**Powered ankle-foot prosthesis, two axes**

**Who needs it**
- Gait laboratories that study below-knee amputees on ramps and cross slopes. They need an ankle that drives the foot up and down and from side to side, without a tether.
- Each one is built to order for one laboratory and its wearer, about ten a year.

**Performance**
- Wearer of 75 kg; 900 N on the top adapter.
- Peak torque 110 N m in pitch and 44 N m in roll.
- Speed of 390°/s in pitch, without load.
- Travel of at least 8° toe up, 18° toe down and 12° of roll each way.
- Torque about both axes measured at the ankle, not inferred from motor current.
- A 20-minute walking trial on one 22.2 V lithium pack, which is swapped between trials and charged elsewhere.

**Size and mass**
- At most 2.75 kg with battery, without the wearer's own socket.
- Ground to top adapter seat: at most 240 mm.
- Overall width: at most 145 mm.

**Fits to**
- Above: the wearer's receiver, through a standard male pyramid on four M6 screws, 36 mm square.
- Below: the clinics' usual low-profile carbon foot, 243 mm long and 66 mm wide. Its seat is 7.7 mm thick, rises 14° toward the heel and takes two M8 bolts, 20 mm apart.

**Safety and surroundings**
- Dry, indoor use.
- The laboratory's emergency switch cuts the drives. Closing it again must not restart them, and the ankle must not go limp at once.
- The drives must not be able to force the ankle past its travel.

**Cost**
- Parts and shop work within US$10,000 each.

**Our means**
- A small precision workshop with the usual machine tools and printers. Outside suppliers do sheet metal, casting, moulding, gears, heat treatment, plating, springs, composites and circuit boards.

**Design reasoning**

**What the ankle has to carry**

The hardest moment is push-off. With 900 N under the forefoot, 110 N m means the load stands 122 mm ahead of the ankle. Something must pull the heel up against that. On a lever of 35.5 mm the pull is 110/0.0355 = 3.1 kN, and the ankle joint takes this plus the wearer's load, 4.0 kN. These two forces size most of the metal.

**Two motors for one torque**

The plain layout has one motor for pitch and a smaller one for roll. A flat outrunner of 85 rpm/V and 0.088 N m/A gives 2.2 N m at 25 A. Alone it would need about 58:1 for 110 N m after losses, and at 22.2 V it would then reach 1,887/58 × 6 = 195°/s. The brief wants 390.

So both motors work on both axes. Each drives a link behind the ankle, 13.6 mm to its own side. Equal motion pitches the foot and opposite motion rolls it. Now 29:1 is enough: 2 × 2.2 × 29 = 128 N m before losses, and 390°/s without load.

Strain-wave reducers would be compact, but two sets would take too much of a US$10,000 budget, and they dislike heel-strike shocks. Ball screws under these motors would put two 87 mm discs side by side, 174 mm against the 145 allowed. With the motor shafts lying across the leg, the discs stand flat on either side and the first belts run between them. Stock timing belts and a crank then make the reduction cheaply.

The belts go 12 to 44 teeth, then 13 to 28, which is 7.9:1. A 9.5 mm crank, a 44 mm link and the 35.5 mm rocker make up the rest. With the crank shaft 56.4 mm from the ankle, the linkage's two dead points lie 31° of pitch apart. That gives 9° toe up and 21° toe down, and the linkage itself bounds the travel. The ratio rises toward both ends, so torque grows there and speed falls.

A crank must not pass its dead point, or it would come back the wrong way. Metal stops allow it 178°, just short at either end. Polyurethane cushions act over the last 10°. I estimate that they absorb about 2 J, roughly one rotor at full speed; this needs a test.

**Links that also measure**

Each link carries 1.55 kN at 110 N m. Its waist is 12 × 3 mm, so the stress is 43 MPa and the strain about 600 microstrain, a good signal for a full bridge. The sum of the two forces gives pitch torque and their difference gives roll torque. A load cell under the pyramid would add height and would read the wearer's weight as well. Spherical bearings at both ends keep bending out of the links.

The crank straddles its link. The inner cheek's bearing takes 72% of the link's force: 1.1 kN at push-off, or 2.3 kN if full roll torque fell on the same link. It is a torque-tube bearing of 5 kN static. The outer, thin-section bearing sees about 0.8 kN at push-off and 1.1 kN in that worst case, before belt pretension, against 1.6 kN.

**The joint under the wearer**

One ball joint at the ankle would be simpler, but it would leave the foot free to twist about the shank, and the links could not hold it. I use a cross with four 15 × 24 × 7 mm bearings, its two axes meeting at one point. Each bearing takes about 2.0 kN.

The housing's legs reach down to the pitch journals. A leg is 6 mm thick and about 19 mm wide at the ankle. The bearing's load stands 7 mm inside its middle, so it bends with 14 N m: roughly 123 MPa, plus 18 of compression. A leg of 4.5 mm would see about 220 MPa in all, too much for metal that bends at every step. The structure is 7075-T6, which yields near 500 MPa. 6061, at about 275, would work at half its yield. The bracket's rails dip below the legs, which clear its floor by about 0.8 mm at 14° of roll.

The foot bracket holds the front and rear roll journals and the links' lower pins. Its floor has two shallow troughs in which the cross beds at 14° of roll, so no separate stop is needed. It lies bare on the carbon foot, which suits dry use only.

**Frame, housings and shop work**

A central frame 12 mm thick stands between two mirrored housing sides. It carries the cheek bearings, idlers, inner belt tensioners, crank stops and motor drivers. The cranks' pull crosses to the housings through a hardened 5 mm dowel: 1.1 kN a side is 57 MPa of shear. A second dowel only locates.

At ten a year, casting patterns would not pay, and every bearing seat would need machining anyway. I mill the frame, housings, links and bracket from solid. Pulleys are turned and then milled to the belt's groove form, which avoids special hobs. Covers, battery case, lid and computer carrier are sintered in PA12, which needs no tooling and allows clips and ribs. The battery brackets are laser-cut aluminium.

Motors, drivers, computer, belts, bearings, pyramid and foot are bought.

**Power, leads and stopping**

The battery feeds each driver through a 25 A fuse and a MOSFET. The MOSFETs conduct only after the computer has set a latch, which holds itself through the emergency loop. Closing the loop again does nothing until the computer arms the drives anew. While they are off, the board shorts the drivers' supplies, so the motors brake the ankle. They slow it but do not hold it.

Motor, supply and computer leads have plugs. The links' gauge leads loop behind the heel, with slack for the ankle's motion.

**Building and servicing it**

Each crank is built round its link, then goes into the frame with the compound pulley, both belts slack. The motor follows. The ankle comes up from below, the lower pins go in, and the two housing sides close over it. The second belts are tensioned first, then the first belts, and a key reaches the inner lock screws through openings in the housings. The foot bolts on from below. One screw and a snap hook hold the battery lid.

**Check against the brief**

- Wearer, 75 kg and 900 N: to be proof-tested and fatigue-tested over the whole load path. By hand calculation the legs see about 140 MPa at push-off without side load, under a third of yield.
- Pitch torque, 110 N m: missed until belts rated for it are chosen. The motors reach it if the drive passes 86%. The belts then pull 384 and 780 N, above catalogue figures for steady running. To be tested; belts and the 13-tooth shafts are wear parts, inspected between trials. A break or jump at push-off could throw the wearer, so both belts need a width or cord that their maker rates for these peaks on 12 and 13 teeth, at some cost in mass and width.
- Roll torque, 44 N m: 2 × 2.2 × 11 = 48 N m before losses, so the drive must pass 91%. To be tested; it may fall short. At pitch's 86% it gives 42 N m, a miss: the links must stand 13.6 × 91/86 = 14.4 mm out, at some cost in combined travel. That leaves nothing over, so the drive's losses must be measured before the spacing is fixed. It is not available together with full pitch torque, since both axes share the motors.
- Speed: 390°/s without load at 22.2 V, by calculation before drag, and only in mid-travel. Missed on a low pack: at 21.5 V, where the ankle is told to park, it is 85 × 21.5/29 × 6 = 378°/s. Either the motors need a faster winding, which costs torque, or the parking level must rise, which costs running time. Less toward the dead points and under load; to be tested.
- Travel: met singly, with 9° up, 21° down and 13.5° of roll. Full roll is there only from 3° toe up to 15° toe down.
- Torque measurement: provided on both axes; to be calibrated.
- Twenty minutes: the pack holds 22.2 × 1.6 = 35.5 Wh, or 128 kJ. The computer takes 18 kJ, which leaves about 110 J for each of 1,000 strides, less the charge still in the pack when the ankle parks. Whether that is enough isn't shown: what a stride draws must be worked out. To be tested.
- No tether: battery and computer ride on the shank, but the laboratory's emergency switch plugs into the case by a lead. The wearer must carry that switch, or a radio receiver must open the loop; neither is in the model yet.
- Mass: missed. Shank 1.91, drives 0.57, links and cross 0.09, foot 0.48: about 3.05 kg against 2.75. I see no cheap way to shed 0.30 kg: will the laboratory accept it, and what stronger belts add?
- Height: met, 56 + 159 = 215 mm.
- Width: met as drawn, 126.6 mm over the encoder caps and about 130 over their leads. Wider belts must keep within the 15 mm that this leaves; whether they can is open until they are chosen.
- Fits above and below: met, with the four M6 on 36 mm and the foot's two M8.
- Dry, indoor use: suits the open housing, which would not keep out water or grit.
- Emergency stop: no restart by itself, and a damped ankle; both to be tested. There is no holding brake, so trials need an overhead harness to catch a wearer as the ankle sinks.
- Forced travel: the metal stops end the cranks' motion before the dead points, and in roll the cross beds in the bracket at 14°. Cushions and troughs are to be tested under full drive.
- Cost: not costed, so the US$10,000 isn't shown to hold. Drone motors, stock belts and printed covers serve it, but parts and shop hours must be priced.

I also accept having no encoder on the ankle itself. Its angle comes from the motor encoders, after the cranks are homed on their stops and before the wearer stands.

The model that follows has neither the stronger belts nor the wider link spacing yet. These two, the speed on a low pack, the emergency switch's lead, the price and the laboratory's answer on mass hold up its release. Nobody walks on it before it has passed the proof and fatigue tests, nor afterwards without the harness.

design.py (build123d, millimetres) builds the pieces and their assembly, and ends with product, the parts list, where each made piece names the folder of its shop programs. Its other words: bodies: what moves as one, the first standing still; joins: how the copies of a body hold; joints: a tree, each at 0 in the pose drawn; stops: copies that meet at the end of a range; loops: pins that close a linkage; couples: gears, screws, belts and cables; cables: drawn only; order: each copy with the way it comes from, and how far; show: about six seconds of the product at work; stands: false if it is held, hung or bolted down; bends: pressed aside as the other moves; carries: the load of its use; yearly: how many are made in a year; spec: the ratings, loads, sizes and flows of such a product; drives: what moves each axis; tools: tool points with their payload. Part 1 of 3:

FILE: design.py
"""Powered two-axis ankle-foot prosthesis: two belt drives and crank-rockers work a universal joint as a differential."""
import functools
import math

from build123d import *


# The shank's pieces are laid out from the ankle centre: x rearward, y up the shank, z outward from the mid-plane to the left.
# The foot's pieces use the same axes. A ring (x, y, r) is a circle that an outline runs round, anticlockwise if r is positive.

ANKLE_HEIGHT = 55.96
FOOT_TILT = 2.24  # the sole lies flat with the roll axis so far toe down
TOE_UP, ROLL = 3.5, 5
PITCH_UP, PITCH_DOWN, NEUTRAL, ROLL_RANGE = 9, 21, 0.6, 13.5
CRANK_TRAVEL, ROLL_STOP = 178, 14  # metal meets just short of either toggle, and in roll before the links' eyes touch their slots

# Linkage and shaft centres
CRANK, LINK, ROCKER, LINK_Z = 9.5, 44, 35.5, 13.6
SHAFT_Y = 47.1
CRANK_AT, COMPOUND_AT, MOTOR_AT, IDLER_AT = (31, SHAFT_Y), (-16.2, SHAFT_Y), (-3, 109.3), (-17.57, 92)

# Belts and pulleys, to the round 3MGT and 5MGT profiles. A tooth or groove: radius, depth, half its width over the fillets, and their radius.
BELT_WIDTH = 15
FIRST = dict(pitch=3, teeth=73, land=0.38, back=0.8, z0=7.3, z1=23.55, tooth=(0.85, 1.14, 1.19, 0.2), groove=(0.93, 1.2, 1.22, 0.25))
SECOND = dict(pitch=5, teeth=40, land=0.57, back=1.2, z0=24.5, z1=41, tooth=(1.44, 1.93, 2.06, 0.4), groove=(1.55, 2, 2.09, 0.5))
PINION_TEETH, WHEEL_TEETH, SHAFT_TEETH, CRANK_TEETH = 12, 44, 13, 28
PRESS, LEAD_IN = 0.03, 0.3

# Housing: half widths
WEB, FRAME, LEG_IN, LEG_OUT, ROOM, BODY, BOSS, BULGE, CAP = 2, 6, 17, 23, 28.5, 36.5, 46.5, 56, 63.3
WALL = 2
BELT_FLOOR, MOTOR_FLOOR = 43, 53.7
FRONT, REAR, TOP = -51.4, 61.7, 159
BULGE_R, MOTOR_ROOM_R, BOSS_R, CRANK_ROOM_R, BOSS_BORE, LEG_R = 46.8, 44.6, 27.7, 25, 20.6, 9.5
BROW_AT, NAPE_AT, ARCH_AT = (35.6, 98.5), (68, 184), (-6, -39.5)  # centres of the front curve, the rear curve and the arch over the cross
CHIN = (-44.4, 26, 7)
CROWN = [(15.7, TOP - 11, 11), (-22.2, TOP - 11, 11), (*BROW_AT, 87)]
BACK = [(57.6, 63.1, -3.2), (REAR - 3, 73, 3), (REAR - 4, 128.5, 4), (*NAPE_AT, -52.3)]
# The cranks' pull crosses from the frame to the housings at the hardened load dowel; the small frame dowel only locates
LOAD_DOWEL_AT, LOAD_DOWEL, FRAME_DOWEL_AT, FRAME_DOWEL = (2.5, 24.5), (5, 30), (26, 149), (3, 24)
DOWELS, DOWEL_BOSS_R = {LOAD_DOWEL_AT: LOAD_DOWEL, FRAME_DOWEL_AT: FRAME_DOWEL}, 4.7
DOWEL_FIT = 0.02  # the dowel reamers are so much under size for the frame, and over size for the housings
BELLY = [(-37.5, 24.2, 9), (*ARCH_AT, -60), (-6, 14.6, -6), (*LOAD_DOWEL_AT, 7), (11.5, 14.5, -6)]  # a rib runs under the load dowel
TIES = [(-29.8, 20.7), (51.9, 67.7), (20.5, 154.3), (-26.5, 154.3)]  # the screws that tie each side to the frame
TIE_SEAT = 30.5
FRONT_SLOT, REAR_SLOT, SLOT_Z, SLOT_FLOORS = (68.7, 134.8), (73.4, 126.1), 28.2, (-36, 56.4)
CRANK_MOUTH = (21, 61, 30.5)  # its floor in x, its top in y, its half width
SIDE_WINDOW_AT, SIDE_WINDOW = (38.5, 98.2), (29, 55, 13)
KEY_WINDOW_D, KEY_WINDOWS = 10.5, ([(-25.4, 23.2), (30.5, 20.6)], [(-25.4, 16.2), (24.4, 14.2)])  # outer and inner ends, from the compound pulley's axis
BRACKET_HOLES = [(57.5, 120.4), (57.5, 129)]
ADAPTER_PITCH, ADAPTER_THREAD = 36, 6  # the prosthetic four-hole standard: M6 on a 36 square

# Tensioners: holes from the compound pulley's axis or the idler's, left (1) and right (-1)
FRONT_HOLES = {1: [(-25.4, 23.2)], -1: [(-25.4, 16.2)]}
REAR_HOLES = [(24.7, 12.6)]  # on the left too they lie inside the second belt, since no key passes between belt and rotor
STEP_X, STEP = 4.5, 1.3  # from here rearward the web is thicker, for a screw from each side, and the inner plates step up onto it
OUTER_HOLES = [(-11.3, 10), (7.1, 10)]
SLIDE_HOLES = {1: [(-15.4, 8.4)], -1: [(-15.4, 15.4)]}
PLATE_TRAVEL, SLIDE_TRAVEL = 1.6, 8
PLATE_TOP, OUTER_TOP = 4.5, 50.5
LUG_X, LUG_TOP, DRAW_Z = (-29.2, -23.2), 11, 7.9
PAD_FRONT, PAD_CORNER, LIP_X, LIP_Z, JACK_Z = -35, (-31.8, 66), (-24.5, -20), 41.3, 44.3
SLIDE_FRONT, SLIDE_TOP, PUSH_Z = -23, 7, 3.6
OUTER_BOSS_D, SCALLOP = 18.4, 1.5

# Bearings: bore, outside, width, over the inner ring; and where they begin
RING_FIT = 0.0005  # one ring of each is pressed: interference as a share of the diameter, about k5 and M7
RING_PLAY = 0.01  # the other slides, so that the joint comes apart by hand: about g6 and H7
END_PLAY, ANKLE_PLAY = 0.2, 0.05
PINION_BEARING, PINION_BEARING_Z, PINION_SHOULDER = (5, 13, 4, 7.6), 2, 11
IDLER_BEARING, IDLER_BEARING_Z = (6, 13, 5, 8.2), (7.6, 17.8)  # the roller ends clear of the pinion's hub
SHAFT_BEARING, SHAFT_BEARING_Z = (8, 16, 5, 10.6), (3, 42.7)
CRANK_BEARING, CRANK_BEARING_Z, CRANK_SHOULDER = (25.4, 34.92, 4.76, 28.7), 36.2, 32.4
CHEEK_BEARING, CHEEK_BEARING_Z, CHEEK_SHOULDER, RING_PROUD = (26.99, 38.1, 6.35, 30.9), 0.7, 35.5, 0.39  # B541DD: its inner ring is the wider
ANKLE_BEARING, PITCH_BEARING_Z, ROLL_BEARING_X = (15, 24, 7, 18), 9.5, 12.5
ROLL_COLLAR = ROLL_BEARING_X + ANKLE_BEARING[2] + ANKLE_PLAY
BALL_BORE, RACE_D, RACE_W, BALL_D, BALL_W = 6.35, 16.67, 6.35, 12.7, 8.7  # quarter-inch spherical plain bearing, COM-4

# Motor and its pinion
MOTOR_D, ROTOR_FACE, ROTOR_PCD, STATOR_PCD, STATOR_PILOT = 87.1, 27, 20, 32, 16
HUB_D, HUB_PILOT, HUB_END, PINION_SHANK, KNURL_Z = 29, 12, 32, 8, (24.5, 28.5)
MAGNET_Z = 54

# Compound pulley, idler and crank
WHEEL_SEAT, WHEEL_WEB, WHEEL_STEP, KEY_Z = 12, 12, 37, 18
IDLER_D, AXLE_SHANK = 19, 8
FLANGE_T = 1.5
CHEEK_D, CRANK_FLOOR = 36, 32
POST_AT, POST_D, POST_PILOT, POST_SEAT = 13.5, 8, 6, 25
COLLAR_R, TRACK_R, RIM_R, TRACK_FLOOR = 20.9, 25.1, 26.6, 3  # the cheek's lug runs in a track round the bearing's collar
LUG_SPREAD, LUG_TURN, LUG_GAP = 20, -3.9, 0.35  # half its angle, its lead on the crank pin, and its clearance
WING_SPREAD = 38  # wings over the collar brace the lug, and their ends meet the frame's shoulders
STOP_L, STOP_T, STOP_PLAY, STOP_WALL = 9.5, 6, 0.1, 2.8  # the cushion pressed home, and the wall that backs it
CUSHION, STOP_EYE = 4, (26.1, 7.3, 2.2)  # it stands 10 degrees proud of the shoulder, and is screwed down by an eye beside the line of thrust
PIN_D, PIN_HEAD, PIN_Z = 6.33, 9, (0.25, 5.5, 24.5, 28)  # tip, shoulder, under the head, top
CRANK_PIN_RISE = 1.3  # so that its tip ends inside the cheek
BALL_IN, BALL_OUT = LINK_Z - BALL_W / 2, LINK_Z + BALL_W / 2

# Links
EYE_D, WAIST_W, WAIST_T, WAIST_L = 20, 12, 3, 13
COVER_T, COVER_EARS, COVER_SCREWS = 3.2, {1: 1.8, -1: 2.2}, [(-9.3, 0), (14, 4.9), (14, -4.9)]  # it clears the stops and the crank pulley with the link twisted as far as it goes
COVER_TAIL_D, COVER_HEAD = 5, (2.8, 0.55)  # the cable's sleeve, and the low pan head of a precision screw
COVER_BOSS = 0.9  # the base's screw bosses reach into the lid
SPACER_T = 1.5
GAUGE_LEAD, GAUGE_TIE_AT = 3.5, (125, 48)

# Ankle and foot
CROSS_L, CROSS_W, CROSS_D, BARREL_D, CROSS_BORE = 38.4, 32.4, 29, 27.6, 21
ROLL_RELIEF_D, ROLL_RELIEF_X = 18.4, ROLL_BEARING_X - 0.3  # it frees the inner ring, and stops short of the pitch seats
YOKE, NOSE, NOSE_R, EAR_Z, RAIL_IN, RAIL_FRONT, YOKE_FLOOR, LEDGE = 20, -26, 2.5, 28, 22.5, -11.9, -15.2, -24.5
SEAT_Y, SEAT_SLOPE = -21.9, 14  # the keel's seat, under the ankle centre
PLATE_SCREW_Y, PLATE_SCREW_Z, PLATE_EDGE = -20.3, 16, 0.6
PLATE_DOWEL_D, PLATE_DOWEL_Z = 4, 9
PIVOT_SHANK, PIVOT_DEPTH = 10, 9
KEEL_T, KEEL_BOLT_X, KEEL_BOLT_Z, KEEL_THREAD, KEEL_CORE = 7.7, 27, 10, 8.6, 10.5
LEAF_BOLT_AT, LEAF_SLOPE, LEAF_BOLT_Z, LEAF_T = (-90, -36.35), 2.8, 14.5, (5.5, 5)
LEAF_NUT = (7.5, 18, 1.5)  # barrel, flange and its thickness
HEEL_TAPE_AT, HEEL_TAPE_SLANT, HEEL_TAPE = (29, -51), -13, (19, 0.4)

# Encoders and drivers
CAP_D, CAP_SCREW_Y = 46, 18.5
ENCODER_X, ENCODER_W, ENCODER_T, ENCODER_Z, ENCODER_HOLES = (-12.5, 17), 20, 1, 59, [(-9, 6.5), (-9, -6.5)]
DRIVER_AT, DRIVER_HOLES, DRIVER_TOP, DRIVER_SOCKET_Y = (37, 100), [(-12.7, 14), (-14.8, -18.6), (18.5, -21)], 15, 5
DRIVER_HALF, DRIVER_GAP, PLUG_NOSE, PLUG_GRIP = 24.5, (8.1, DRIVER_TOP - 1.6), 5, 8
# place along the edge, width and height of the sockets for the phases (MR30), the driver's supply (XT30) and the computer's supply and signals
PHASE_SOCKET, SUPPLY_SOCKET, INLET_SOCKET, SIGNAL_SOCKET = (0, 11.9, 5.3), (18, 10.2, 5.3), (0, 10, 5.9), (-12.3, 12, 4.5)

# Battery case: sizes from the middle of its seam
CASE_AT, CASE_LEAN = (78.5, 202.5), 22
CASE_BOTTOM, CASE_FLOOR, LID_TOP, CASE_WALL = -52, -49, 38, 2
# height, front, rear, half width, and the front corner's bevel along and across
CASE_ROWS = [(CASE_FLOOR, -20.7, 24.5, 38.8, 20, 7.75), (-26, -22.5, 25, 40.8, 17, 6.5), (0, -24.5, 24.5, 41.5, 3, 1.5)]
LID_ROWS = [CASE_ROWS[-1], (33, -23.5, 20, 39.5, 3, 1.5), (36, -22.5, 18.5, 37.5, 3, 1.5), (LID_TOP, -22, 15, 22, 3, 1.5)]
CHIN_ROWS = [(-66, -1.8, 3.6, 32.5), (-63, -3.6, 4, 35), (-59.5, -4.9, 4, 36.2), (-56, -6.6, 4, 37.5), (-53, -10, 4, 38.1), (-50.2, -16, 4, 38.2)]
LID_SCREW_X, LID_SCREW_SEAT = -21.3, 36
BATTERY, BATTERY_Y, BATTERY_Z = (35, 75, 44), -45, 9
LID_SLOT_Y, LID_SLOT_Z, PANEL_HALF, PANEL_END = 30, (11, 35), 14, -33
BAR_HOLES, CASE_SCREWS = [(9.4, -56.5), (19.6, -56.5)], [(14.5, z) for z in (-9, 2, 13, 24)]
CASE_SCREW_SEAT, CABLE_WAY_AT = CASE_BOTTOM + 3.5, (-29, -2.7)
BRACKET_T, BRACKET_BELLY = 3, (24.5, 165.6, 60)  # the ring of its curved rear edge
POWER_BOARD, POWER_Z, POWER_HOLES, POWER_NOTCH = (35, 80, 1.6), -19.3, [(6.5, 55), (-12.8, 76.2)], (-8, 58)  # the board is cut away behind the switch
BATTERY_PADS, SWITCH_PLUG_AT, STOP_PLUG_AT = [(0.6, 52.5), (13, 37)], (-12.5, 68.2), (6.5, 47.5)
DRIVER_PADS, COMPUTER_PADS = {1: [(-14.5, 27.5), (-8.5, 27.5)], -1: [(-3.7, 27.5), (2.3, 27.5)]}, [(8, 25.5), (12.6, 25.5)]
SIGNAL_PADS_AT = (9.3, 31.3)
SWITCH_Y, PANEL_Z, SWITCH_Z, SWITCH_WALL = 15, -42, -40.5, 2.5
SWITCH_DEPTH, SWITCH_LUG, SWITCH_LUG_X = 12, 7, 3.5
STOP_SOCKET_AT, STOP_SCREW_Y, STOP_PITCH, STOP_FLANGE, STOP_DEPTH = (12, -24), 6.7, 3.8, 2.5, 9  # on the right flank, under the switch
XT60_PITCH, XT60_GRIP, XT60_LENGTH, XT60_T = 7.2, 8, 16, 8.2
GRIP_EDGE, CLIP_Z = 9.5, (-36.2, -31)
XT60_AT = (-15.6, 13, -29.4)  # the mouth of the battery's socket, upright in the front corner and clear of the switch
CARRIER_X, COMPUTER_X, COMPUTER_Y, COMPUTER_W = (31.5, 34.5), 39.5, (-45, 29), 66
COMPUTER_HOLES = [(y, z) for y in (-41.5, 25.5) for z in (-22, 22)]


# ---------------------------------------------------------------- outlines and features

def polar(radius, degrees, about=(0, 0)):
    return about[0] + radius * math.cos(math.radians(degrees)), about[1] + radius * math.sin(math.radians(degrees))


def runs(rings):
    """The straight runs from each ring to the next: start, end and heading."""
    found = []
    for (x0, y0, r0), (x1, y1, r1) in zip(rings, rings[1:] + rings[:1]):
        heading = math.degrees(math.atan2(y1 - y0, x1 - x0) - math.asin((r1 - r0) / math.hypot(x1 - x0, y1 - y0)))
        found.append((polar(r0, heading - 90, (x0, y0)), polar(r1, heading - 90, (x1, y1)), heading))
    return found


def wrap_angle(radius, arrives, leaves):
    return (leaves - arrives) % 360 if radius > 0 else -((arrives - leaves) % 360)


def outline(rings):
    """The face inside a line drawn taut round the rings; a radius of 0 is a corner."""
    straight, edges = runs(rings), []
    for k, (x, y, r) in enumerate(rings):
        (_, arrival, arrives), (start, end, leaves) = straight[k - 1], straight[k]
        if r:
            edges.append(Edge.make_three_point_arc(arrival, polar(r, arrives - 90 + wrap_angle(r, arrives, leaves) / 2, (x, y)), start))
        edges.append(Edge.make_line(start, end))
    return Face(Wire(edges))


def rounded(corners):
    """A polygon whose corners are (x, y) or (x, y, radius)."""
    rings = []
    for k, corner in enumerate(corners):
        here, radius = Vector(corner[:2]), corner[2] if len(corner) > 2 else 0
        back, on = ((Vector(other[:2]) - here).normalized() for other in (corners[k - 1], corners[(k + 1) % len(corners)]))
        turn = on.cross(back).Z
        centre = here + (back + on) * (radius / abs(turn)) if radius else here
        rings.append((centre.X, centre.Y, math.copysign(radius, turn)))
    return outline(rings)


def block(x0, x1, y0, y1, radius=0):
    return rounded([(x0, y0, radius), (x1, y0, radius), (x1, y1, radius), (x0, y1, radius)])


def disc(diameter, at=(0, 0)):
    return Pos(*at) * Face(Wire.make_circle(diameter / 2))


def slot(a, b, width):
    return outline([(*a, width / 2), (*b, width / 2)])


def sector(inner, outer, spread):
    """Part of a ring, so many degrees to either side of the x axis."""
    arcs = [Edge.make_three_point_arc(*[polar(radius, way * spread) for way in (-1, 0, 1)]) for radius in (inner, outer)]
    return Face(Wire([arcs[1], Edge.make_line(arcs[1] @ 1, arcs[0] @ 1), arcs[0], Edge.make_line(arcs[0] @ 0, arcs[1] @ 0)]))


def hexagon(flats):
    return rounded([polar(flats / math.sqrt(3), 60 * k) for k in range(6)])


def paired(points, about=(0, 0)):
    return [(about[0] + x, about[1] + way * y) for x, y in points for way in (1, -1)]


def bolt_circle(diameter, about=(0, 0)):
    return [polar(diameter / 2, 45 + 90 * k, about) for k in range(4)]


ALONG_X = Plane.YZ  # sketches are (y, z)
ALONG_Y = Plane.ZX  # sketches are (z, x)


def pad(face, start, end, on=Plane.XY, mode=Mode.ADD):
    extrude(on.offset(start) * face, amount=end - start, dir=on.z_dir, mode=mode)


def pocket(face, start, end, on=Plane.XY):
    pad(face, start, end, on, Mode.SUBTRACT)


def trim(face, on=Plane.XY):
    pad(face, -600, 600, on, Mode.INTERSECT)


def posts(points, diameter, start, end, on=Plane.XY, mode=Mode.ADD):
    extrude([on.offset(start) * disc(diameter, at) for at in points], amount=end - start, dir=on.z_dir, mode=mode)


def holes(points, diameter, start, end, on=Plane.XY):
    posts(points, diameter, start, end, on, Mode.SUBTRACT)


def turned(profile, at=(0, 0), on=Plane.XY, mode=Mode.ADD):
    """A revolve of corners (diameter, z) or (diameter, z, radius)."""
    place = on.location * Pos(*at)
    revolve(place * (Plane.XZ * rounded([(d / 2, *rest) for d, *rest in profile])), Axis(place.position, on.z_dir), mode=mode)


def journal(bearing):
    return round(bearing[0] * (1 + RING_FIT), 3)


def housed(bearing):
    return round(bearing[1] * (1 - RING_FIT), 3)


def sliding_journal(bearing):
    return bearing[0] - RING_PLAY


def sliding_bore(bearing):
    return bearing[1] + RING_PLAY


def seat(diameter, floor, mouth, at=(0, 0), on=Plane.XY):
    """A finished bore with its lead-in."""
    turned([(0, floor), (diameter, floor), (diameter, mouth - math.copysign(LEAD_IN, mouth - floor)), (diameter + 2 * LEAD_IN, mouth), (0, mouth)], at, on, Mode.SUBTRACT)


def countersinks(points, thread, top, depth, on=Plane.XY):
    """Clearance holes for ISO 10642 heads."""
    head, clear = 2.24 * thread, {2: 2.2, 3: 3.4, 6: 6.6}[thread]
    for at in points:
        turned([(0, top - depth), (clear, top - depth), (clear, top - (head - clear) / 2), (head, top), (head, top + 0.1), (0, top + 0.1)], at, on, Mode.SUBTRACT)


def edges_where(part, test):
    return [edge for edge in part.edges() if all(test(edge @ t) for t in (0, 0.3, 0.5, 1))]


def level(z):
    return lambda point: abs(point.Z - z) < 1e-4


# ---------------------------------------------------------------- housing

def stop_plane(end):
    """Its x runs along the lug's flank at the upper (1) or lower (-1) end of the travel, and its y on into the stop."""
    return Plane(CRANK_AT, polar(1, end * (CRANK_TRAVEL / 2 + LUG_SPREAD)), (0, 0, end))


STOP_TOP, SHOULDER_R = TRACK_FLOOR + STOP_T, CHEEK_BEARING[1] / 2 + LUG_GAP
STOP_HOLES = [tuple(stop_plane(end).from_local_coords(STOP_EYE[:2]))[:2] for end in (1, -1)]
STEP_HOLES = paired(REAR_HOLES, COMPOUND_AT)


def cushion(play=0):
    inner, outer, corner = COLLAR_R + STOP_PLAY, TRACK_R - STOP_PLAY, 1.3
    rings = [(inner + 0.8, 0.8 - CUSHION, 0.8), (outer - corner, corner - CUSHION, corner), (outer + corner, STOP_EYE[1] - STOP_EYE[2] - 1.4, -corner), STOP_EYE,
             (inner + corner, STOP_L - corner, corner)]
    return outline([(x, y, r + play) for x, y, r in rings])


def web_holes(way):
    return paired(FRONT_HOLES[way], COMPOUND_AT) + paired(SLIDE_HOLES[way], IDLER_AT)


def frame_bay(rear):
    """The hollow in each side of the frame; rear is its wall from the load dowel to the upper stop."""
    return outline([(*CHIN[:2], 5), (-37.7, 22.6, 4.5), (*TIES[0], -3.5), (-22.5, 24, 2.7), (*ARCH_AT, -62), (-5.8, 25.3, 2.7), (*LOAD_DOWEL_AT, -5.5),
                    *rear, (12.8, 71, -3), (57, 76.7, 2.7), (57, 128, 2.7), (*NAPE_AT, -54.3), (29.5, 141.6, 2.7), (*FRAME_DOWEL_AT, -3.3), (*TIES[2], -4),
                    (12.5, 152.3, 2.7), (-18.5, 152.3, 2.7), (*TIES[3], -3.5), (-30.2, 148.2, 2.7), (*BROW_AT, 85), (-46.75, 98.2, 2.7), (-47.4, 94.3, -1),
                    (-47.4, 89.7, -1), (-46.7, 85.8, 2.7)]) - disc(PINION_BEARING[1] + 4, MOTOR_AT)


def make_central_frame():
    """The spine between the two drives: a thin web in a rim, with the cheeks' bearings and the walled stops that end the cranks' travel."""
    upper, lower = STEP_HOLES
    stop = block(15.5, RIM_R - 0.2, 0, STOP_L + STOP_WALL) - disc(2 * SHOULDER_R)
    track = Pos(*CRANK_AT) * sector(COLLAR_R, TRACK_R, CRANK_TRAVEL / 2 + LUG_SPREAD)
    wing_room = Pos(*CRANK_AT) * sector(CHEEK_D / 2, (COLLAR_R + TRACK_R) / 2, CRANK_TRAVEL / 2 + WING_SPREAD)
    with BuildPart() as frame:
        pad(outline([CHIN, *BELLY, (*CRANK_AT, RIM_R), *BACK, *CROWN]), -FRAME, FRAME)
        for end in (1, -1):
            pad(stop, -STOP_TOP, STOP_TOP, stop_plane(end))
        for way in (1, -1):
            pocket(frame_bay([(*lower, 4.7), (*CRANK_AT, -COLLAR_R), (*upper, 4.7)]), way * (WEB + STEP), way * FRAME)
            pocket(frame_bay([(STEP_X - 2.7, 32.8, 2.7), (*upper, STEP_X - upper[0])]), way * WEB, way * FRAME)
            seat(sliding_bore(PINION_BEARING), way * (PINION_BEARING_Z - 2 * END_PLAY), way * FRAME, MOTOR_AT)
            seat(sliding_bore(CHEEK_BEARING), way * CHEEK_BEARING_Z, way * FRAME, CRANK_AT)
            pocket(track, way * TRACK_FLOOR, way * FRAME)
            pocket(wing_room, way * FRAME, way * STOP_TOP)
            for end in (1, -1):
                pocket(cushion(STOP_PLAY), way * TRACK_FLOOR, way * STOP_TOP, stop_plane(end))
            holes(web_holes(way), 3, -WEB, WEB)
            holes(driver_holes(way), 2, -WEB, WEB)
            holes([(IDLER_AT[1], way * PUSH_Z)], 3, FRONT, FRONT + 6, ALONG_X)
        holes([MOTOR_AT], PINION_SHOULDER, -FRAME, FRAME)
        holes([CRANK_AT], CHEEK_SHOULDER, -FRAME, FRAME)
        holes(TIES + STEP_HOLES, 3, -FRAME, FRAME)
        holes(STOP_HOLES, 2, -FRAME, FRAME)
        for at, (diameter, _) in DOWELS.items():
            seat(diameter - DOWEL_FIT, -FRAME, FRAME, at)
    return frame.part


def driver_holes(way):
    return [(DRIVER_AT[0] + x, DRIVER_AT[1] + way * y) for x, y in DRIVER_HOLES]


def key_windows():
    """The small windows through which a key reaches the lock screws of either inner plate."""
    return [slot(a, b, KEY_WINDOW_D) for a, b in zip(*[paired(ends, COMPOUND_AT) for ends in KEY_WINDOWS])]


def adapter_holes():
    return [(ADAPTER_PITCH / 2, MOTOR_AT[0] + way * ADAPTER_PITCH / 2) for way in (1, -1)]


def leg_sweep():
    """What is cut away outside the leg: a hollow curve from the body's flank in to the ankle, with rounded edges."""
    with BuildPart() as leg:
        pad(outline([(0, 0, LEG_R + 0.1), (31.3, 39, 0), (-60, 39, 0), (-60, 27.7, 0)]), FRAME - 1, 90)
        pocket(rounded([(-20, LEG_OUT), (7.5, LEG_OUT, 16), (52.8, 91.5), (-20, 91.5)]), -80, 40, ALONG_X)
        rim = [edge for edge in edges_where(leg, lambda p: p.Z > LEG_IN) if min(edge.bounding_box().size.X, edge.bounding_box().size.Y) > 0.01]
        fillet(rim, 2.5)
    with BuildPart() as sweep:
        pad(rounded([(-55, -15), (22, -15), (22, 19), (-55, 19)]), LEG_IN, BULGE)
        add(leg.part, mode=Mode.SUBTRACT)
    return sweep.part


def housing_skin():
    """The outside of a housing side: body, motor bulge, tension pad, crank boss and the leg that sweeps in to the ankle."""
    with BuildPart() as skin:
        pad(outline([(x, y, r + 0.05) for x, y, r in [(FRONT + 12, -30, 12), (90, -30, 12), (90, 112, 12), *CROWN]]), FRAME, BODY)
        fillet(edges_where(skin, level(BODY)), 10)
        pad(outline([(*MOTOR_AT, BULGE_R), (*PAD_CORNER, -5), (PAD_FRONT + 3, 57.5, 3), (PAD_FRONT + 3, 36, 3), (45, 20.2, 5), (40, 60, -5)]), FRAME + 1, BOSS)
        walls = [face for face in skin.faces() if abs(face.bounding_box().max.Z - BOSS) < 1e-3 and face.bounding_box().min.Z < BODY + 1e-3]
        fillet([edge for face in walls for edge in edges_where(face, lambda p: p.Z < BODY + 1e-3)], 4.5)
        pad(Pos(*MOTOR_AT) * Rot(0, 0, -90) * disc(2 * BULGE_R), BOSS, BULGE)
        fillet(edges_where(skin, level(BULGE)), 5)
        trim(outline([CHIN, (0, 0, LEG_R), (23.2, 16.9, -3.2), (*CRANK_AT, BOSS_R), *BACK, *CROWN]))
        pad(Pos(*CRANK_AT) * Rot(0, 0, 180) * disc(2 * BOSS_R), BODY, BOSS)
        add(leg_sweep(), mode=Mode.SUBTRACT)
    return skin.part


@functools.cache
def make_left_housing():
    floor = [(*TIES[0], -4.2), (-21, 26.6, 4), (-6.2, 26.6, 4), (*LOAD_DOWEL_AT, -DOWEL_BOSS_R), (11.2, 26.4, 4), (*CRANK_AT, CRANK_ROOM_R), (*TIES[1], -4.2)]
    room = [(-43.9, 27, 5), (-39, 23.5, 4), *floor, (56.4, 76.3, 3.3), (56.4, 123.2, 3.3), (*NAPE_AT, -54.3), (29.5, 140, 4), (*MOTOR_AT, MOTOR_ROOM_R), (*BROW_AT, 84.5)]
    upper_room = [(-39, 28, 5), *floor, (55, 77, 3.3), (55, 112, 3.3), (*BRACKET_HOLES[0], -4), (49, 126, 4), (*NAPE_AT, -57), (*MOTOR_AT, MOTOR_ROOM_R), (-47.2, 89.5, -3.2)]
    bore, (_, _, width, ring) = sliding_journal(CRANK_BEARING), CRANK_BEARING
    spigot, shoulder = CRANK_BEARING_Z, CRANK_BEARING_Z + width + END_PLAY
    stub, collar = sliding_journal(ANKLE_BEARING), PITCH_BEARING_Z + ANKLE_BEARING[2] + ANKLE_PLAY
    with BuildPart() as side:
        add(housing_skin())
        pocket(outline([(-70, 25, 0), (-70, -20, 0), (30, -20, 0), (30, 20.5, 0), *[(x, y, -r) for x, y, r in BELLY[::-1]]]), FRAME, LEG_IN)  # room for the cross
        turned([(0, PITCH_BEARING_Z), (stub - 0.6, PITCH_BEARING_Z), (stub, PITCH_BEARING_Z + 0.3), (stub, collar), (17.5, collar), (17.5, LEG_IN), (0, LEG_IN)])
        pocket(outline(room), FRAME, ROOM)
        pocket(outline(upper_room), ROOM, BODY - WALL)
        holes([MOTOR_AT], 2 * MOTOR_ROOM_R, BODY - WALL, MOTOR_FLOOR)
        pocket(outline([(*CRANK_AT, CRANK_ROOM_R), (28, 71, 3.3), (*COMPOUND_AT, 13), (*LOAD_DOWEL_AT, -DOWEL_BOSS_R)]), BODY - WALL, BELT_FLOOR)
        turned([(0, spigot), (bore - 0.6, spigot), (bore, spigot + 0.3), (bore, shoulder), (ring - 1, shoulder), (ring - 1, BELT_FLOOR), (0, BELT_FLOOR)], CRANK_AT)
        holes([CRANK_AT], BOSS_BORE, spigot, BOSS)

        # windows
        (x, y), (wide, high, corner) = SIDE_WINDOW_AT, SIDE_WINDOW
        for window in [block(x - wide / 2, x + wide / 2, y - high / 2, y + high / 2, corner), *key_windows()]:
            pocket(window, ROOM, BULGE)
        pocket(block(*FRONT_SLOT, -SLOT_Z, SLOT_Z, 22), FRONT, SLOT_FLOORS[0], ALONG_X)
        pocket(block(*REAR_SLOT, -SLOT_Z, SLOT_Z, 4.2), SLOT_FLOORS[1], REAR, ALONG_X)
        pocket(block(-20, CRANK_MOUTH[1], -20, CRANK_MOUTH[2], 15), CRANK_MOUTH[0], REAR, ALONG_X)
        pocket(slot((COMPOUND_AT[0] - PLATE_TRAVEL / 2, SHAFT_Y), (COMPOUND_AT[0] + PLATE_TRAVEL / 2, SHAFT_Y), OUTER_BOSS_D + 0.2), BELT_FLOOR, BOSS)

        # fixings
        pocket(slot((SHAFT_Y, 0), (SHAFT_Y, DRAW_Z), 3.4), FRONT, FRONT + 4, ALONG_X)
        holes(TIES, 3.4, FRAME, TIE_SEAT)
        holes(TIES, 6, TIE_SEAT, BULGE)
        for at, (diameter, length) in DOWELS.items():
            seat(diameter + DOWEL_FIT, length / 2 + 1.5, FRAME, at)
        holes([MOTOR_AT], STATOR_PILOT, MOTOR_FLOOR, BULGE)
        holes(bolt_circle(STATOR_PCD, MOTOR_AT), 3.4, MOTOR_FLOOR, BULGE)
        holes(paired([(0, CAP_SCREW_Y), ENCODER_HOLES[0]], MOTOR_AT), 2, MOTOR_FLOOR, BULGE)
        holes(paired(OUTER_HOLES, COMPOUND_AT), 3, BODY - WALL, BOSS)
        holes(BRACKET_HOLES, 3, BODY - 10, BODY)
        holes(adapter_holes(), ADAPTER_THREAD, TOP - 13, TOP, ALONG_Y)
    return side.part


def make_right_housing():
    with BuildPart() as side:
        mirror(make_left_housing(), about=Plane.XY)
    return side.part


def make_encoder_cap():
    with BuildPart() as cap:
        turned([(CAP_D - 3, BULGE), (CAP_D, BULGE), (CAP_D, CAP, 1), (0, CAP), (0, CAP - 1.4), (CAP_D - 3, CAP - 1.4)])
        for way in (1, -1):
            pad(outline([(0, way * CAP_SCREW_Y, 3), (way * 4, way * 22, 0), (-way * 4, way * 22, 0)]), BULGE, CAP - 1)
        pocket(block(-11, 24, -13.5, 13.5, 1) - block(-9.6, 25, -12.1, 12.1), CAP - 0.4, CAP)  # panel line over the board
        pocket(block(BULGE - 4, BULGE + 4, -2, 2, 1.9), 19, 24, Plane(origin=(0, 0, 0), x_dir=(0, 0, 1), z_dir=(1, 0, 0)))  # cable way
        countersinks(paired([(0, CAP_SCREW_Y)]), 2, CAP, CAP - BULGE)
    return cap.part


def make_encoder_board():
    with BuildPart() as board:
        pad(block(*ENCODER_X, -ENCODER_W / 2, ENCODER_W / 2), 0, ENCODER_T)
        holes(ENCODER_HOLES, 2.2, 0, ENCODER_T)
    return board.part


# ---------------------------------------------------------------- tensioners

def lock_slots(points, travel, start, end):
    for x, y in paired(points):
        pocket(slot((x - travel / 2, y), (x + travel / 2, y), 3.4), start, end)


def inner_plate(way):
    (front_x, front_y), (rear_x, rear_y) = FRONT_HOLES[way] + REAR_HOLES
    crank, dowel = ((x - COMPOUND_AT[0], y - SHAFT_Y) for x, y in (CRANK_AT, LOAD_DOWEL_AT))
    riser = STEP_X - COMPOUND_AT[0] - PLATE_TRAVEL / 2 - 0.4
    front = [(front_x, -front_y, 3.8)]
    if way > 0:  # notches over the ends of the right plate's screws
        front = [(LUG_X[0] + 3, -9.4, 3), (-21.8, -15.4, -3), (-21.8, -16.4, -3), *front, (-13, -26, -7)]
    lower = [*front, (*dowel, -6.3), (rear_x, -rear_y, 3.8)]
    shape = outline([*lower, (*crank, -COLLAR_R - 1.05), *[(x, -y, r) for x, y, r in lower[::-1]]])
    top = SHAFT_BEARING_Z[0] + SHAFT_BEARING[2]
    with BuildPart() as plate:
        pad(shape, WEB, PLATE_TOP + STEP)
        pocket(block(-40, riser - 3, -30, 30), PLATE_TOP, top)
        pocket(block(riser, 40, -30, 30), WEB, WEB + STEP)
        pocket(disc(WHEEL_D + 4.4), FIRST["z0"] - FLANGE_T - 0.5, top)  # clear of the wheel's flange
        pad(block(*LUG_X, -8, 8), PLATE_TOP, LUG_TOP)
        pad(disc(20), PLATE_TOP, top)
        seat(sliding_bore(SHAFT_BEARING), SHAFT_BEARING_Z[0], top)
        pocket(disc(13.6), WEB, top)
        lock_slots(FRONT_HOLES[way] + REAR_HOLES, PLATE_TRAVEL, WEB, top)
        holes([(0, DRAW_Z)], 3, *LUG_X, ALONG_X)
    return plate.part


def make_left_inner_plate():
    return inner_plate(1)


def make_right_inner_plate():
    return inner_plate(-1)


def make_outer_plate():
    half, floor = 13.7, SHAFT_BEARING_Z[1] + SHAFT_BEARING[2]
    lower = [(LIP_X[0], -half, 0), (9.5, 3 - half, 3), (14.2, -4.8, -1.7)]
    with BuildPart() as plate:
        pad(outline([*lower, (15, 0, 3), *[(x, -y, r) for x, y, r in lower[::-1]]]), BOSS, OUTER_TOP)
        pad(block(*LIP_X, -half, half), LIP_Z, BOSS)
        pad(disc(OUTER_BOSS_D), SHAFT_BEARING_Z[1], BOSS)
        seat(sliding_bore(SHAFT_BEARING), floor + END_PLAY, SHAFT_BEARING_Z[1])
        pocket(disc(13.6), floor, floor + 0.5)
        lock_slots(OUTER_HOLES, PLATE_TRAVEL, BOSS, OUTER_TOP)
        holes([(16, 0), *paired([(-2.1, half + 4)])], 14, OUTER_TOP - SCALLOP, OUTER_TOP)  # scallops over the tab and between the screws
        holes([(15, 0)], 1.6, BOSS, OUTER_TOP)
        holes([(0, JACK_Z)], 3, *LIP_X, ALONG_X)
    return plate.part


def idler_slide(way):
    half = SLIDE_HOLES[way][0][1] + 3.6
    with BuildPart() as slide:
        pad(outline([(SLIDE_FRONT + 3.5, 3.5 - half, 3.5), (-11, 3.5 - half, 3.5), (0, 0, 7.5), (-11, half - 3.5, 3.5), (SLIDE_FRONT + 3.5, half - 3.5, 3.5)]), WEB, PLATE_TOP)
        pad(outline([(SLIDE_FRONT, -4.5, 0), (-6.8, -7.7, -3.2), (0, 0, 7), (-6.8, 7.7, -3.2), (SLIDE_FRONT, 4.5, 0)]), PLATE_TOP, SLIDE_TOP)  # spine from the set screw to the axle
        seat(AXLE_SHANK, WEB, SLIDE_TOP)
        lock_slots(SLIDE_HOLES[way], SLIDE_TRAVEL, WEB, PLATE_TOP)
        if way < 0:  # slots over the ends of the left slide's screws
            for x, y in paired(SLIDE_HOLES[1]):
                pocket(slot((x - SLIDE_TRAVEL / 2 + 1, y), (x + SLIDE_TRAVEL / 2 + 1, y), 5.4), WEB, SLIDE_TOP)
    return slide.part


def make_left_idler_slide():
    return idler_slide(1)


def make_right_idler_slide():
    return idler_slide(-1)


IDLER_END = IDLER_BEARING_Z[1] + IDLER_BEARING[2]
AXLE_END = IDLER_END + END_PLAY
AXLE_PROFILE = [(AXLE_SHANK - 0.6, WEB + 0.1), (AXLE_SHANK + PRESS, WEB + 0.7), (AXLE_SHANK + PRESS, IDLER_BEARING_Z[0]), (sliding_journal(IDLER_BEARING), IDLER_BEARING_Z[0]),
                (sliding_journal(IDLER_BEARING), AXLE_END - 0.3), (IDLER_BEARING[0] - 0.6, AXLE_END)]
AXLE_HOLE = 9


def make_idler_axle():
    with BuildPart() as axle:
        turned([(0, WEB + 0.1), *AXLE_PROFILE, (0, AXLE_END)])
        pocket(disc(3), AXLE_END - AXLE_HOLE, AXLE_END)
    return axle.part


ROLLER_BORE = 11


def make_idler_roller():
    with BuildPart() as roller:
        pad(disc(IDLER_D), IDLER_BEARING_Z[0], IDLER_END)
        pocket(disc(ROLLER_BORE), IDLER_BEARING_Z[0], IDLER_END)
        for z in IDLER_BEARING_Z:
            pocket(disc(housed(IDLER_BEARING)), z, z + IDLER_BEARING[2])
        chamfer(edges_where(roller, level(IDLER_BEARING_Z[0])) + edges_where(roller, level(IDLER_END)), 0.3)
    return roller.part


# ---------------------------------------------------------------- pulleys

def pitch_radius(teeth, belt):
    return teeth * belt["pitch"] / math.tau


def over_teeth(teeth, belt):
    return round(2 * (pitch_radius(teeth, belt) - belt["land"]), 2)


def groove(teeth, belt):
    """The one that lies on the x axis."""
    tip, (radius, depth, half, edge) = over_teeth(teeth, belt) / 2, belt["groove"]
    x = math.sqrt((tip - 0.9 * edge) ** 2 - half ** 2)
    return outline([(tip - depth + radius, 0, radius), (x, -half, -edge), (x + 1.1 * edge, -half - edge / 5, 0), (tip + depth, 0, 0), (x + 1.1 * edge, half + edge / 5, 0), (x, half, -edge)])


def cut_grooves(teeth, belt):
    first = Pos(0, 0, belt["z0"]) * groove(teeth, belt)
    extrude([Rot(0, 0, k * 360 / teeth) * first for k in range(teeth)], amount=belt["z1"] - belt["z0"], dir=(0, 0, 1), mode=Mode.SUBTRACT)


PINION_D, WHEEL_D = over_teeth(PINION_TEETH, FIRST), over_teeth(WHEEL_TEETH, FIRST)
SHAFT_D, PULLEY_D = over_teeth(SHAFT_TEETH, SECOND), over_teeth(CRANK_TEETH, SECOND)
PINION_PROFILE = [(PINION_BEARING[0] - 0.6, PINION_BEARING_Z), (journal(PINION_BEARING), PINION_BEARING_Z + 0.3), (journal(PINION_BEARING), FIRST["z0"]), (PINION_D, FIRST["z0"]), (PINION_D, FIRST["z1"]),
                  (PINION_SHANK + PRESS, FIRST["z1"]), (PINION_SHANK + PRESS, HUB_END - 0.6), (PINION_SHANK - 0.6, HUB_END)]
HUB_PROFILE = [(HUB_D, FIRST["z1"]), (HUB_D, ROTOR_FACE), (HUB_PILOT - 0.03, ROTOR_FACE), (HUB_PILOT - 0.03, HUB_END - 0.3), (HUB_PILOT - 0.6, HUB_END)]
SHAFT_JOURNAL, (SHAFT_SHOULDER, SHAFT_END) = journal(SHAFT_BEARING), (z + SHAFT_BEARING[2] for z in SHAFT_BEARING_Z)
SHAFT_PROFILE = [(7.4, SHAFT_BEARING_Z[0]), (SHAFT_JOURNAL, SHAFT_BEARING_Z[0] + 0.3), (SHAFT_JOURNAL, SHAFT_SHOULDER), (10, SHAFT_SHOULDER),
                 (10, WHEEL_WEB - 1), (WHEEL_SEAT + PRESS, WHEEL_WEB), (WHEEL_SEAT + PRESS, SECOND["z0"]), (SHAFT_D, SECOND["z0"]), (SHAFT_D, SECOND["z1"]),
                 (SHAFT_JOURNAL, SECOND["z1"]), (SHAFT_JOURNAL, SHAFT_END - 0.3), (7.4, SHAFT_END)]
WHEEL_PROFILE = [(WHEEL_STEP - 0.4, FIRST["z0"] - FLANGE_T), (WHEEL_STEP + 2 * PRESS, FIRST["z0"] - FLANGE_T + 0.3), (WHEEL_STEP + 2 * PRESS, FIRST["z0"]), (WHEEL_D, FIRST["z0"]),
                 (WHEEL_D, FIRST["z1"]), (24, FIRST["z1"]), (24, SECOND["z0"])]
WHEEL_RECESS = 34
PULLEY_PROFILE = [(CHEEK_D - 0.6, BALL_OUT), (CHEEK_D, BALL_OUT + 0.3), (CHEEK_D, SECOND["z0"] - FLANGE_T - 1), (WHEEL_STEP + 2 * PRESS, SECOND["z0"] - FLANGE_T),
                  (WHEEL_STEP + 2 * PRESS, SECOND["z0"]), (PULLEY_D, SECOND["z0"]), (PULLEY_D, SECOND["z1"])]
PULLEY_BORE = [(CRANK_BEARING[1] + 0.6, SECOND["z1"]), (housed(CRANK_BEARING), SECOND["z1"] - 0.3), (housed(CRANK_BEARING), CRANK_BEARING_Z), (CRANK_SHOULDER, CRANK_BEARING_Z), (CRANK_SHOULDER, CRANK_FLOOR)]
# flanges: bore, then the outside from the inboard end
PINION_FLANGE = (4.98, [(7, FRAME), (7, FRAME + 0.4), (PINION_D + 2.7, FRAME + 0.4), (PINION_D + 2.7, FIRST["z0"])])
WHEEL_FLANGE = (WHEEL_STEP, [(WHEEL_D + 3.4, FIRST["z0"] - FLANGE_T), (WHEEL_D + 3.4, FIRST["z0"] - 0.3), (WHEEL_D + 0.4, FIRST["z0"])])
SHAFT_FLANGE = (7.97, [(24, SECOND["z1"]), (24, SECOND["z1"] + 1), (10, SECOND["z1"] + 1), (10, SHAFT_BEARING_Z[1])])
CRANK_FLANGE = (WHEEL_STEP, [(PULLEY_D + 4.4, SECOND["z0"] - FLANGE_T), (PULLEY_D + 4.4, SECOND["z0"] - 0.3), (PULLEY_D + 0.4, SECOND["z0"])])
LINK_SPACER = (6.4, [(8.6, 0), (8.6, SPACER_T - 0.02)])


def bush(bore, outside):
    with BuildPart() as ring:
        turned([(bore, outside[0][1]), *outside, (bore, outside[-1][1])])
    return ring.part


def make_pinion():
    """Its shank is centred in the hub by a plain end and drives by a straight knurl. The two are apart so that the cutter can run out"""
    with BuildPart() as pinion:
        turned([(0, PINION_BEARING_Z), *PINION_PROFILE, (0, HUB_END)])
        cut_grooves(PINION_TEETH, FIRST)
    return pinion.part


def make_pinion_hub():
    with BuildPart() as hub:
        turned([(PINION_SHANK, FIRST["z1"] + LEAD_IN), (PINION_SHANK + 2 * LEAD_IN, FIRST["z1"]), *HUB_PROFILE, (PINION_SHANK, HUB_END)])
        countersinks(bolt_circle(ROTOR_PCD), 3, -FIRST["z1"] - 0.1, 4, Plane.YX)
    return hub.part


def make_compound_shaft():
    with BuildPart() as shaft:
        turned([(0, SHAFT_BEARING_Z[0]), *SHAFT_PROFILE, (0, SHAFT_END)])
        cut_grooves(SHAFT_TEETH, SECOND)
        pocket(slot((0, KEY_Z - 3), (0, KEY_Z + 3), 4), WHEEL_SEAT / 2 - 2.5, WHEEL_SEAT, ALONG_X)  # DIN 6885 keyseat
    return shaft.part


def make_compound_wheel():
    with BuildPart() as wheel:
        turned([(WHEEL_SEAT, WHEEL_WEB), (WHEEL_RECESS, WHEEL_WEB), (WHEEL_RECESS, FIRST["z0"] - FLANGE_T), *WHEEL_PROFILE, (WHEEL_SEAT + 0.6, SECOND["z0"]), (WHEEL_SEAT, SECOND["z0"] - 0.3)])
        cut_grooves(WHEEL_TEETH, FIRST)
        pocket(block(0, WHEEL_SEAT / 2 + 1.8, -2, 2), WHEEL_WEB, SECOND["z0"])  # DIN 6885 keyway
    return wheel.part


def make_pinion_flange():
    return bush(*PINION_FLANGE)


def make_wheel_flange():
    return bush(*WHEEL_FLANGE)

def make_shaft_flange():
    return bush(*SHAFT_FLANGE)


def make_crank_flange():
    return bush(*CRANK_FLANGE)


def make_crank_pulley():
    """The outer web of the crank. It has a seat for the cheek's post on either hand, and serves left and right."""
    with BuildPart() as pulley:
        turned([(0, BALL_OUT), *PULLEY_PROFILE, *PULLEY_BORE, (0, CRANK_FLOOR)])
        cut_grooves(CRANK_TEETH, SECOND)
        holes([(CRANK, 0)], BALL_BORE, BALL_OUT, CRANK_FLOOR)
        holes([(CRANK, 0)], PIN_HEAD + 0.5, PIN_Z[2] + CRANK_PIN_RISE, CRANK_FLOOR)
        seats = paired([(0, POST_AT)])
        holes(seats, POST_PILOT, BALL_OUT, BALL_OUT + 3)
        holes(seats, 3.4, BALL_OUT, POST_SEAT)
        holes(seats, 6, POST_SEAT, CRANK_BEARING_Z)
    return pulley.part


CHEEK_END, CHEEK_FACE = 0.5, CHEEK_BEARING_Z + CHEEK_BEARING[2] + RING_PROUD
PIN_BORE_Z = PIN_Z[1] - 0.3


def cheek_outline():
    """A disc with the stop lug and its wings, blended at their roots."""
    steps = [(CHEEK_D / 2, COLLAR_R - LUG_GAP, WING_SPREAD), (COLLAR_R - LUG_GAP, TRACK_R - LUG_GAP, LUG_SPREAD)]
    shape = (disc(CHEEK_D) + [sector(CRANK, tip, spread) for _, tip, spread in steps]).face()
    return shape.fillet_2d(1.3, [shape.vertices().sort_by_distance(polar(root, end * spread))[0] for root, _, spread in steps for end in (1, -1)])


def crank_cheek(way):
    """The inner web of the crank, with a ribbed post on the side that the link never sweeps. Its lug reaches over the collar into the frame's track."""
    post, pilot, web, stub = (0, way * POST_AT), POST_PILOT - 0.03, Rot(0, 0, way * LUG_TURN) * cheek_outline(), journal(CHEEK_BEARING)
    with BuildPart() as cheek:
        turned([(0, CHEEK_END), (stub - 0.6, CHEEK_END), (stub, CHEEK_END + 0.3), (stub, CHEEK_FACE), (0, CHEEK_FACE)])
        pad(web, CHEEK_FACE, BALL_IN)
        pad(web - disc(2 * SHOULDER_R), FRAME + LUG_GAP, CHEEK_FACE)
        pad(web - disc(2 * (COLLAR_R + LUG_GAP)), TRACK_FLOOR + LUG_GAP, FRAME + LUG_GAP)
        pad(outline([(*post, POST_D / 2), (-4.5, way * 10.5, 3)]), BALL_IN, BALL_OUT)
        turned([(0, BALL_OUT), (pilot, BALL_OUT), (pilot, BALL_OUT + 1.9), (pilot - 0.6, BALL_OUT + 2.2), (0, BALL_OUT + 2.2)], post)
        holes([post], 3, BALL_IN + 0.5, BALL_OUT + 2.2)
        holes([(CRANK, 0)], BALL_BORE, PIN_BORE_Z + CRANK_PIN_RISE, BALL_IN)
        holes([(CRANK, 0)], 4, CHEEK_END, BALL_IN)
        holes([(-3, 0)], 13, CHEEK_END, BALL_IN)  # lightening
    return cheek.part


def make_left_crank_cheek():
    return crank_cheek(1)


def make_right_crank_cheek():
    return crank_cheek(-1)


def make_crank_stop():
    """The lug presses it back into its pocket before the wing meets the frame's shoulder: about 2 J and 860 N, which is the rotor at full speed."""
    with BuildPart() as stop:
        pad(cushion(), 0, STOP_T)
        holes([STOP_EYE[:2]], 2.4, 0, STOP_T)
    return stop.part


PIN_RELIEF, PIN_SOCKET = 1.1, (3, 2.2)  # the socket: across flats, deep


def make_link_pin():
    tip, shoulder, neck, top = PIN_Z
    with BuildPart() as pin:
        turned([(0, tip), (3, tip), (4, tip + 0.5), (4, shoulder - PIN_RELIEF), (3, shoulder - PIN_RELIEF), (3, shoulder), (PIN_D - 0.6, shoulder), (PIN_D, shoulder + 0.3), (PIN_D, neck),
                (PIN_HEAD, neck), (PIN_HEAD, top - 0.3), (PIN_HEAD - 0.6, top), (0, top)])
        pocket(disc(PIN_SOCKET[0]), top - PIN_SOCKET[1] - 0.6, top)
        pocket(hexagon(PIN_SOCKET[0]), top - PIN_SOCKET[1], top)
    return pin.part


def make_link_spacer():
    return bush(*LINK_SPACER)


# ---------------------------------------------------------------- sensing links

def make_sensing_link():
    """Its races are pressed in wet with retaining compound, so that they neither fret nor walk."""
    neck = (WAIST_W / 2 + 8, LINK / 2 - 11.4)
    half = [(0, -LINK / 2, EYE_D / 2), (neck[0], -neck[1], -8), (*neck, -8)]
    with BuildPart() as link:
        pad(outline(half + [(-x, -y, r) for x, y, r in half]), -RACE_W / 2, RACE_W / 2)
        chamfer(edges_where(link, level(RACE_W / 2)) + edges_where(link, level(-RACE_W / 2)), 0.4)
        for way in (1, -1):
            pocket(block(-WAIST_L / 2 - 6, WAIST_L / 2 + 6, way * WAIST_T / 2, way * 20, 6), -EYE_D, EYE_D, ALONG_X)
            seat(RACE_D - PRESS, -RACE_W, RACE_W / 2, (0, way * LINK / 2))
    return link.part


def gauge_cover(way, screw_hole):
    """Half of the shell that guards the gauges and grips their cable."""
    with BuildPart() as cover:
        pad(block(-7.2, 8, -5.5, 5.5, 1), 0, way * COVER_T)
        pad(disc(COVER_TAIL_D) & block(-COVER_T, COVER_T, 0, way * COVER_T), 7, 21, ALONG_X)
        pad(slot(COVER_SCREWS[0], (-6, 0), 4.6), 0, way * COVER_EARS[way])
        pad(slot(*COVER_SCREWS[1:], 4.6), 0, way * COVER_EARS[way])
        pocket(block(-WAIST_W / 2 - 0.1, WAIST_W / 2 + 0.1, -6, 6), 0, way * WAIST_T / 2)
        pocket(block(-5, 7, -4.4, 4.4), 0, way * (COVER_T - 0.9))
        if way > 0:
            holes(COVER_SCREWS, 4.7, 0, COVER_BOSS)
        else:
            posts(COVER_SCREWS, 4, 0, COVER_BOSS)
        holes([(0, 0)], GAUGE_LEAD - 0.2, 6, 21, ALONG_X)
        holes(COVER_SCREWS, screw_hole, -COVER_T, COVER_T)
    return cover.part


def make_gauge_cover_lid():
    return gauge_cover(1, 1.9)


def make_gauge_cover_base():
    return gauge_cover(-1, 1.3)


# ---------------------------------------------------------------- ankle

def make_ankle_cross():
    bore = housed(ANKLE_BEARING)
    with BuildPart() as cross:
        pad(Rot(0, 0, 180) * disc(CROSS_D), -CROSS_L / 2, CROSS_L / 2, ALONG_X)
        chamfer(cross.edges().filter_by(GeomType.CIRCLE), 1)
        pad(disc(BARREL_D), -CROSS_W / 2, CROSS_W / 2)
        fillet(cross.edges().filter_by(GeomType.BSPLINE), 2.6)
        for way in (1, -1):
            seat(bore, way * PITCH_BEARING_Z, way * CROSS_W / 2)
            seat(bore, way * ROLL_BEARING_X, way * CROSS_L / 2, on=ALONG_X)
            pocket(disc(ROLL_RELIEF_D), way * ROLL_RELIEF_X, way * CROSS_L, ALONG_X)
        pocket(disc(CROSS_BORE), -CROSS_W, CROSS_W)
    return cross.part


SEAT = Plane(origin=(0, SEAT_Y, 0), x_dir=polar(1, SEAT_SLOPE), z_dir=polar(1, SEAT_SLOPE + 90))  # x along the keel, z up from it
BRACKET_PLAN = [(21.5, NOSE), (25, NOSE + 4), (EAR_Z, 14, 100), (EAR_Z, 50)]


def seat_point(x):
    return x, SEAT_Y + x * math.tan(math.radians(SEAT_SLOPE))


def both_halves(half):
    return rounded(half + [(-corner[0], *corner[1:]) for corner in half[::-1]])


def make_foot_bracket():
    """A cradle on the keel: two rails that rise to the link ears, and a post that carries the rear roll pivot.
    At either end of the roll, the cross's barrel beds in a trough of the floor."""
    inner, outer = BALL_IN - SPACER_T, BALL_OUT + SPACER_T
    ear, heel = (ROCKER, 0, 6.5), (*seat_point(46), 0)
    nose = (NOSE + NOSE_R, seat_point(NOSE + NOSE_R)[1] + NOSE_R / math.cos(math.radians(SEAT_SLOPE)), NOSE_R)
    with BuildPart() as gap:
        pad(outline([(ROCKER, 0, 11.3), (70, -7.3, 0), (70, 30, 0), (ROCKER - 11.3, 30, 0)]), inner, outer)
        fillet(edges_where(gap, level(inner)) + edges_where(gap, level(outer)), 2.6)
    with BuildPart() as bracket:
        pad(outline([nose, heel, ear, (-8, 10.2, -25), (-YOKE, RAIL_FRONT, 0), (-YOKE, LEDGE, 0), (NOSE, LEDGE, 0)]), -EAR_Z - 1, EAR_Z + 1)
        trim(both_halves(BRACKET_PLAN), ALONG_Y)
        fillet([edge for edge in edges_where(bracket, lambda p: abs(p.Z) > RAIL_IN and p.Y > YOKE_FLOOR) if SEAT.to_local_coords(edge @ 0.5).Z > 1], 1)
        trim(both_halves([(EAR_Z + 1, NOSE - 1), (EAR_Z + 1, 41), (EAR_Z - 8, 50)]), ALONG_Y)  # bevels at the heel
        pad(outline([(YOKE, -8, 0), (ROCKER, -8, 0), ear, (28, 2.2, 6), (YOKE, 8.2, 0)]), -inner, inner)
        pocket(block(-RAIL_IN, RAIL_IN, -40, YOKE, 4.2), YOKE_FLOOR, 20, ALONG_Y)
        add([gap.part, gap.part.mirror(Plane.XY)], mode=Mode.SUBTRACT)
        for way in (1, -1):
            end = way * (CROSS_W / 2 + 3)
            turned([(0, 0), (BARREL_D, 0), (BARREL_D, end, 2.7), (0, end)], on=Plane.XY.rotated((way * ROLL_STOP, 0, 0)), mode=Mode.SUBTRACT)
            holes([(ROCKER, 0)], BALL_BORE, way * PIN_BORE_Z, way * EAR_Z)
            holes([(ROCKER, 0)], PIN_HEAD + 0.5, way * PIN_Z[2], way * EAR_Z)
            holes([(PLATE_SCREW_Y, way * PLATE_SCREW_Z)], 3, -YOKE, -9, ALONG_X)
        holes([(ROCKER, 0)], 4, -PIN_BORE_Z, PIN_BORE_Z)
        holes(paired([(PLATE_SCREW_Y, PLATE_DOWEL_Z)]), PLATE_DOWEL_D, -YOKE, -YOKE + 7, ALONG_X)
        seat(PIVOT_SHANK, YOKE + PIVOT_DEPTH + 1, YOKE, on=ALONG_X)
        holes(paired([(KEEL_BOLT_X, KEEL_BOLT_Z)]), 8, 0, KEEL_THREAD, SEAT)
        holes(paired([(KEEL_BOLT_X, KEEL_BOLT_Z)]), 6.8, KEEL_THREAD, KEEL_CORE, SEAT)
    return bracket.part


def make_front_plate():
    """The bell-shaped plate with the front roll journal; it stands on the bracket's ledge."""
    stub, collar = sliding_journal(ANKLE_BEARING), -ROLL_COLLAR
    with BuildPart() as plate:
        pad(outline([(LEDGE, -26, 0), (RAIL_FRONT, -26, 0), (3, -25, -14), (0, 0, 9.3), (3, 25, -14), (RAIL_FRONT, 26, 0), (LEDGE, 26, 0)]), NOSE, -YOKE, ALONG_X)
        chamfer(plate.faces().sort_by(Axis.X)[0].edges(), PLATE_EDGE)
        trim(both_halves(BRACKET_PLAN), ALONG_Y)
        turned([(0, -YOKE), (17.5, -YOKE), (17.5, collar), (stub, collar), (stub, -ROLL_BEARING_X - 0.3), (stub - 0.6, -ROLL_BEARING_X), (0, -ROLL_BEARING_X)], on=ALONG_X)
        holes(paired([(PLATE_SCREW_Y, PLATE_SCREW_Z)]), 3.4, NOSE, -YOKE, ALONG_X)
        holes(paired([(PLATE_SCREW_Y, PLATE_DOWEL_Z)]), PLATE_DOWEL_D, -YOKE - 4.8, -YOKE, ALONG_X)
    return plate.part


PIVOT_PROFILE = [(ANKLE_BEARING[0] - 0.6, ROLL_BEARING_X), (sliding_journal(ANKLE_BEARING), ROLL_BEARING_X + 0.3), (sliding_journal(ANKLE_BEARING), ROLL_COLLAR),
                 (17.5, ROLL_COLLAR), (17.5, YOKE), (PIVOT_SHANK + PRESS, YOKE), (PIVOT_SHANK + PRESS, YOKE + PIVOT_DEPTH - 0.6), (PIVOT_SHANK - 0.6, YOKE + PIVOT_DEPTH)]


def make_rear_pivot():
    return bush(0, PIVOT_PROFILE)
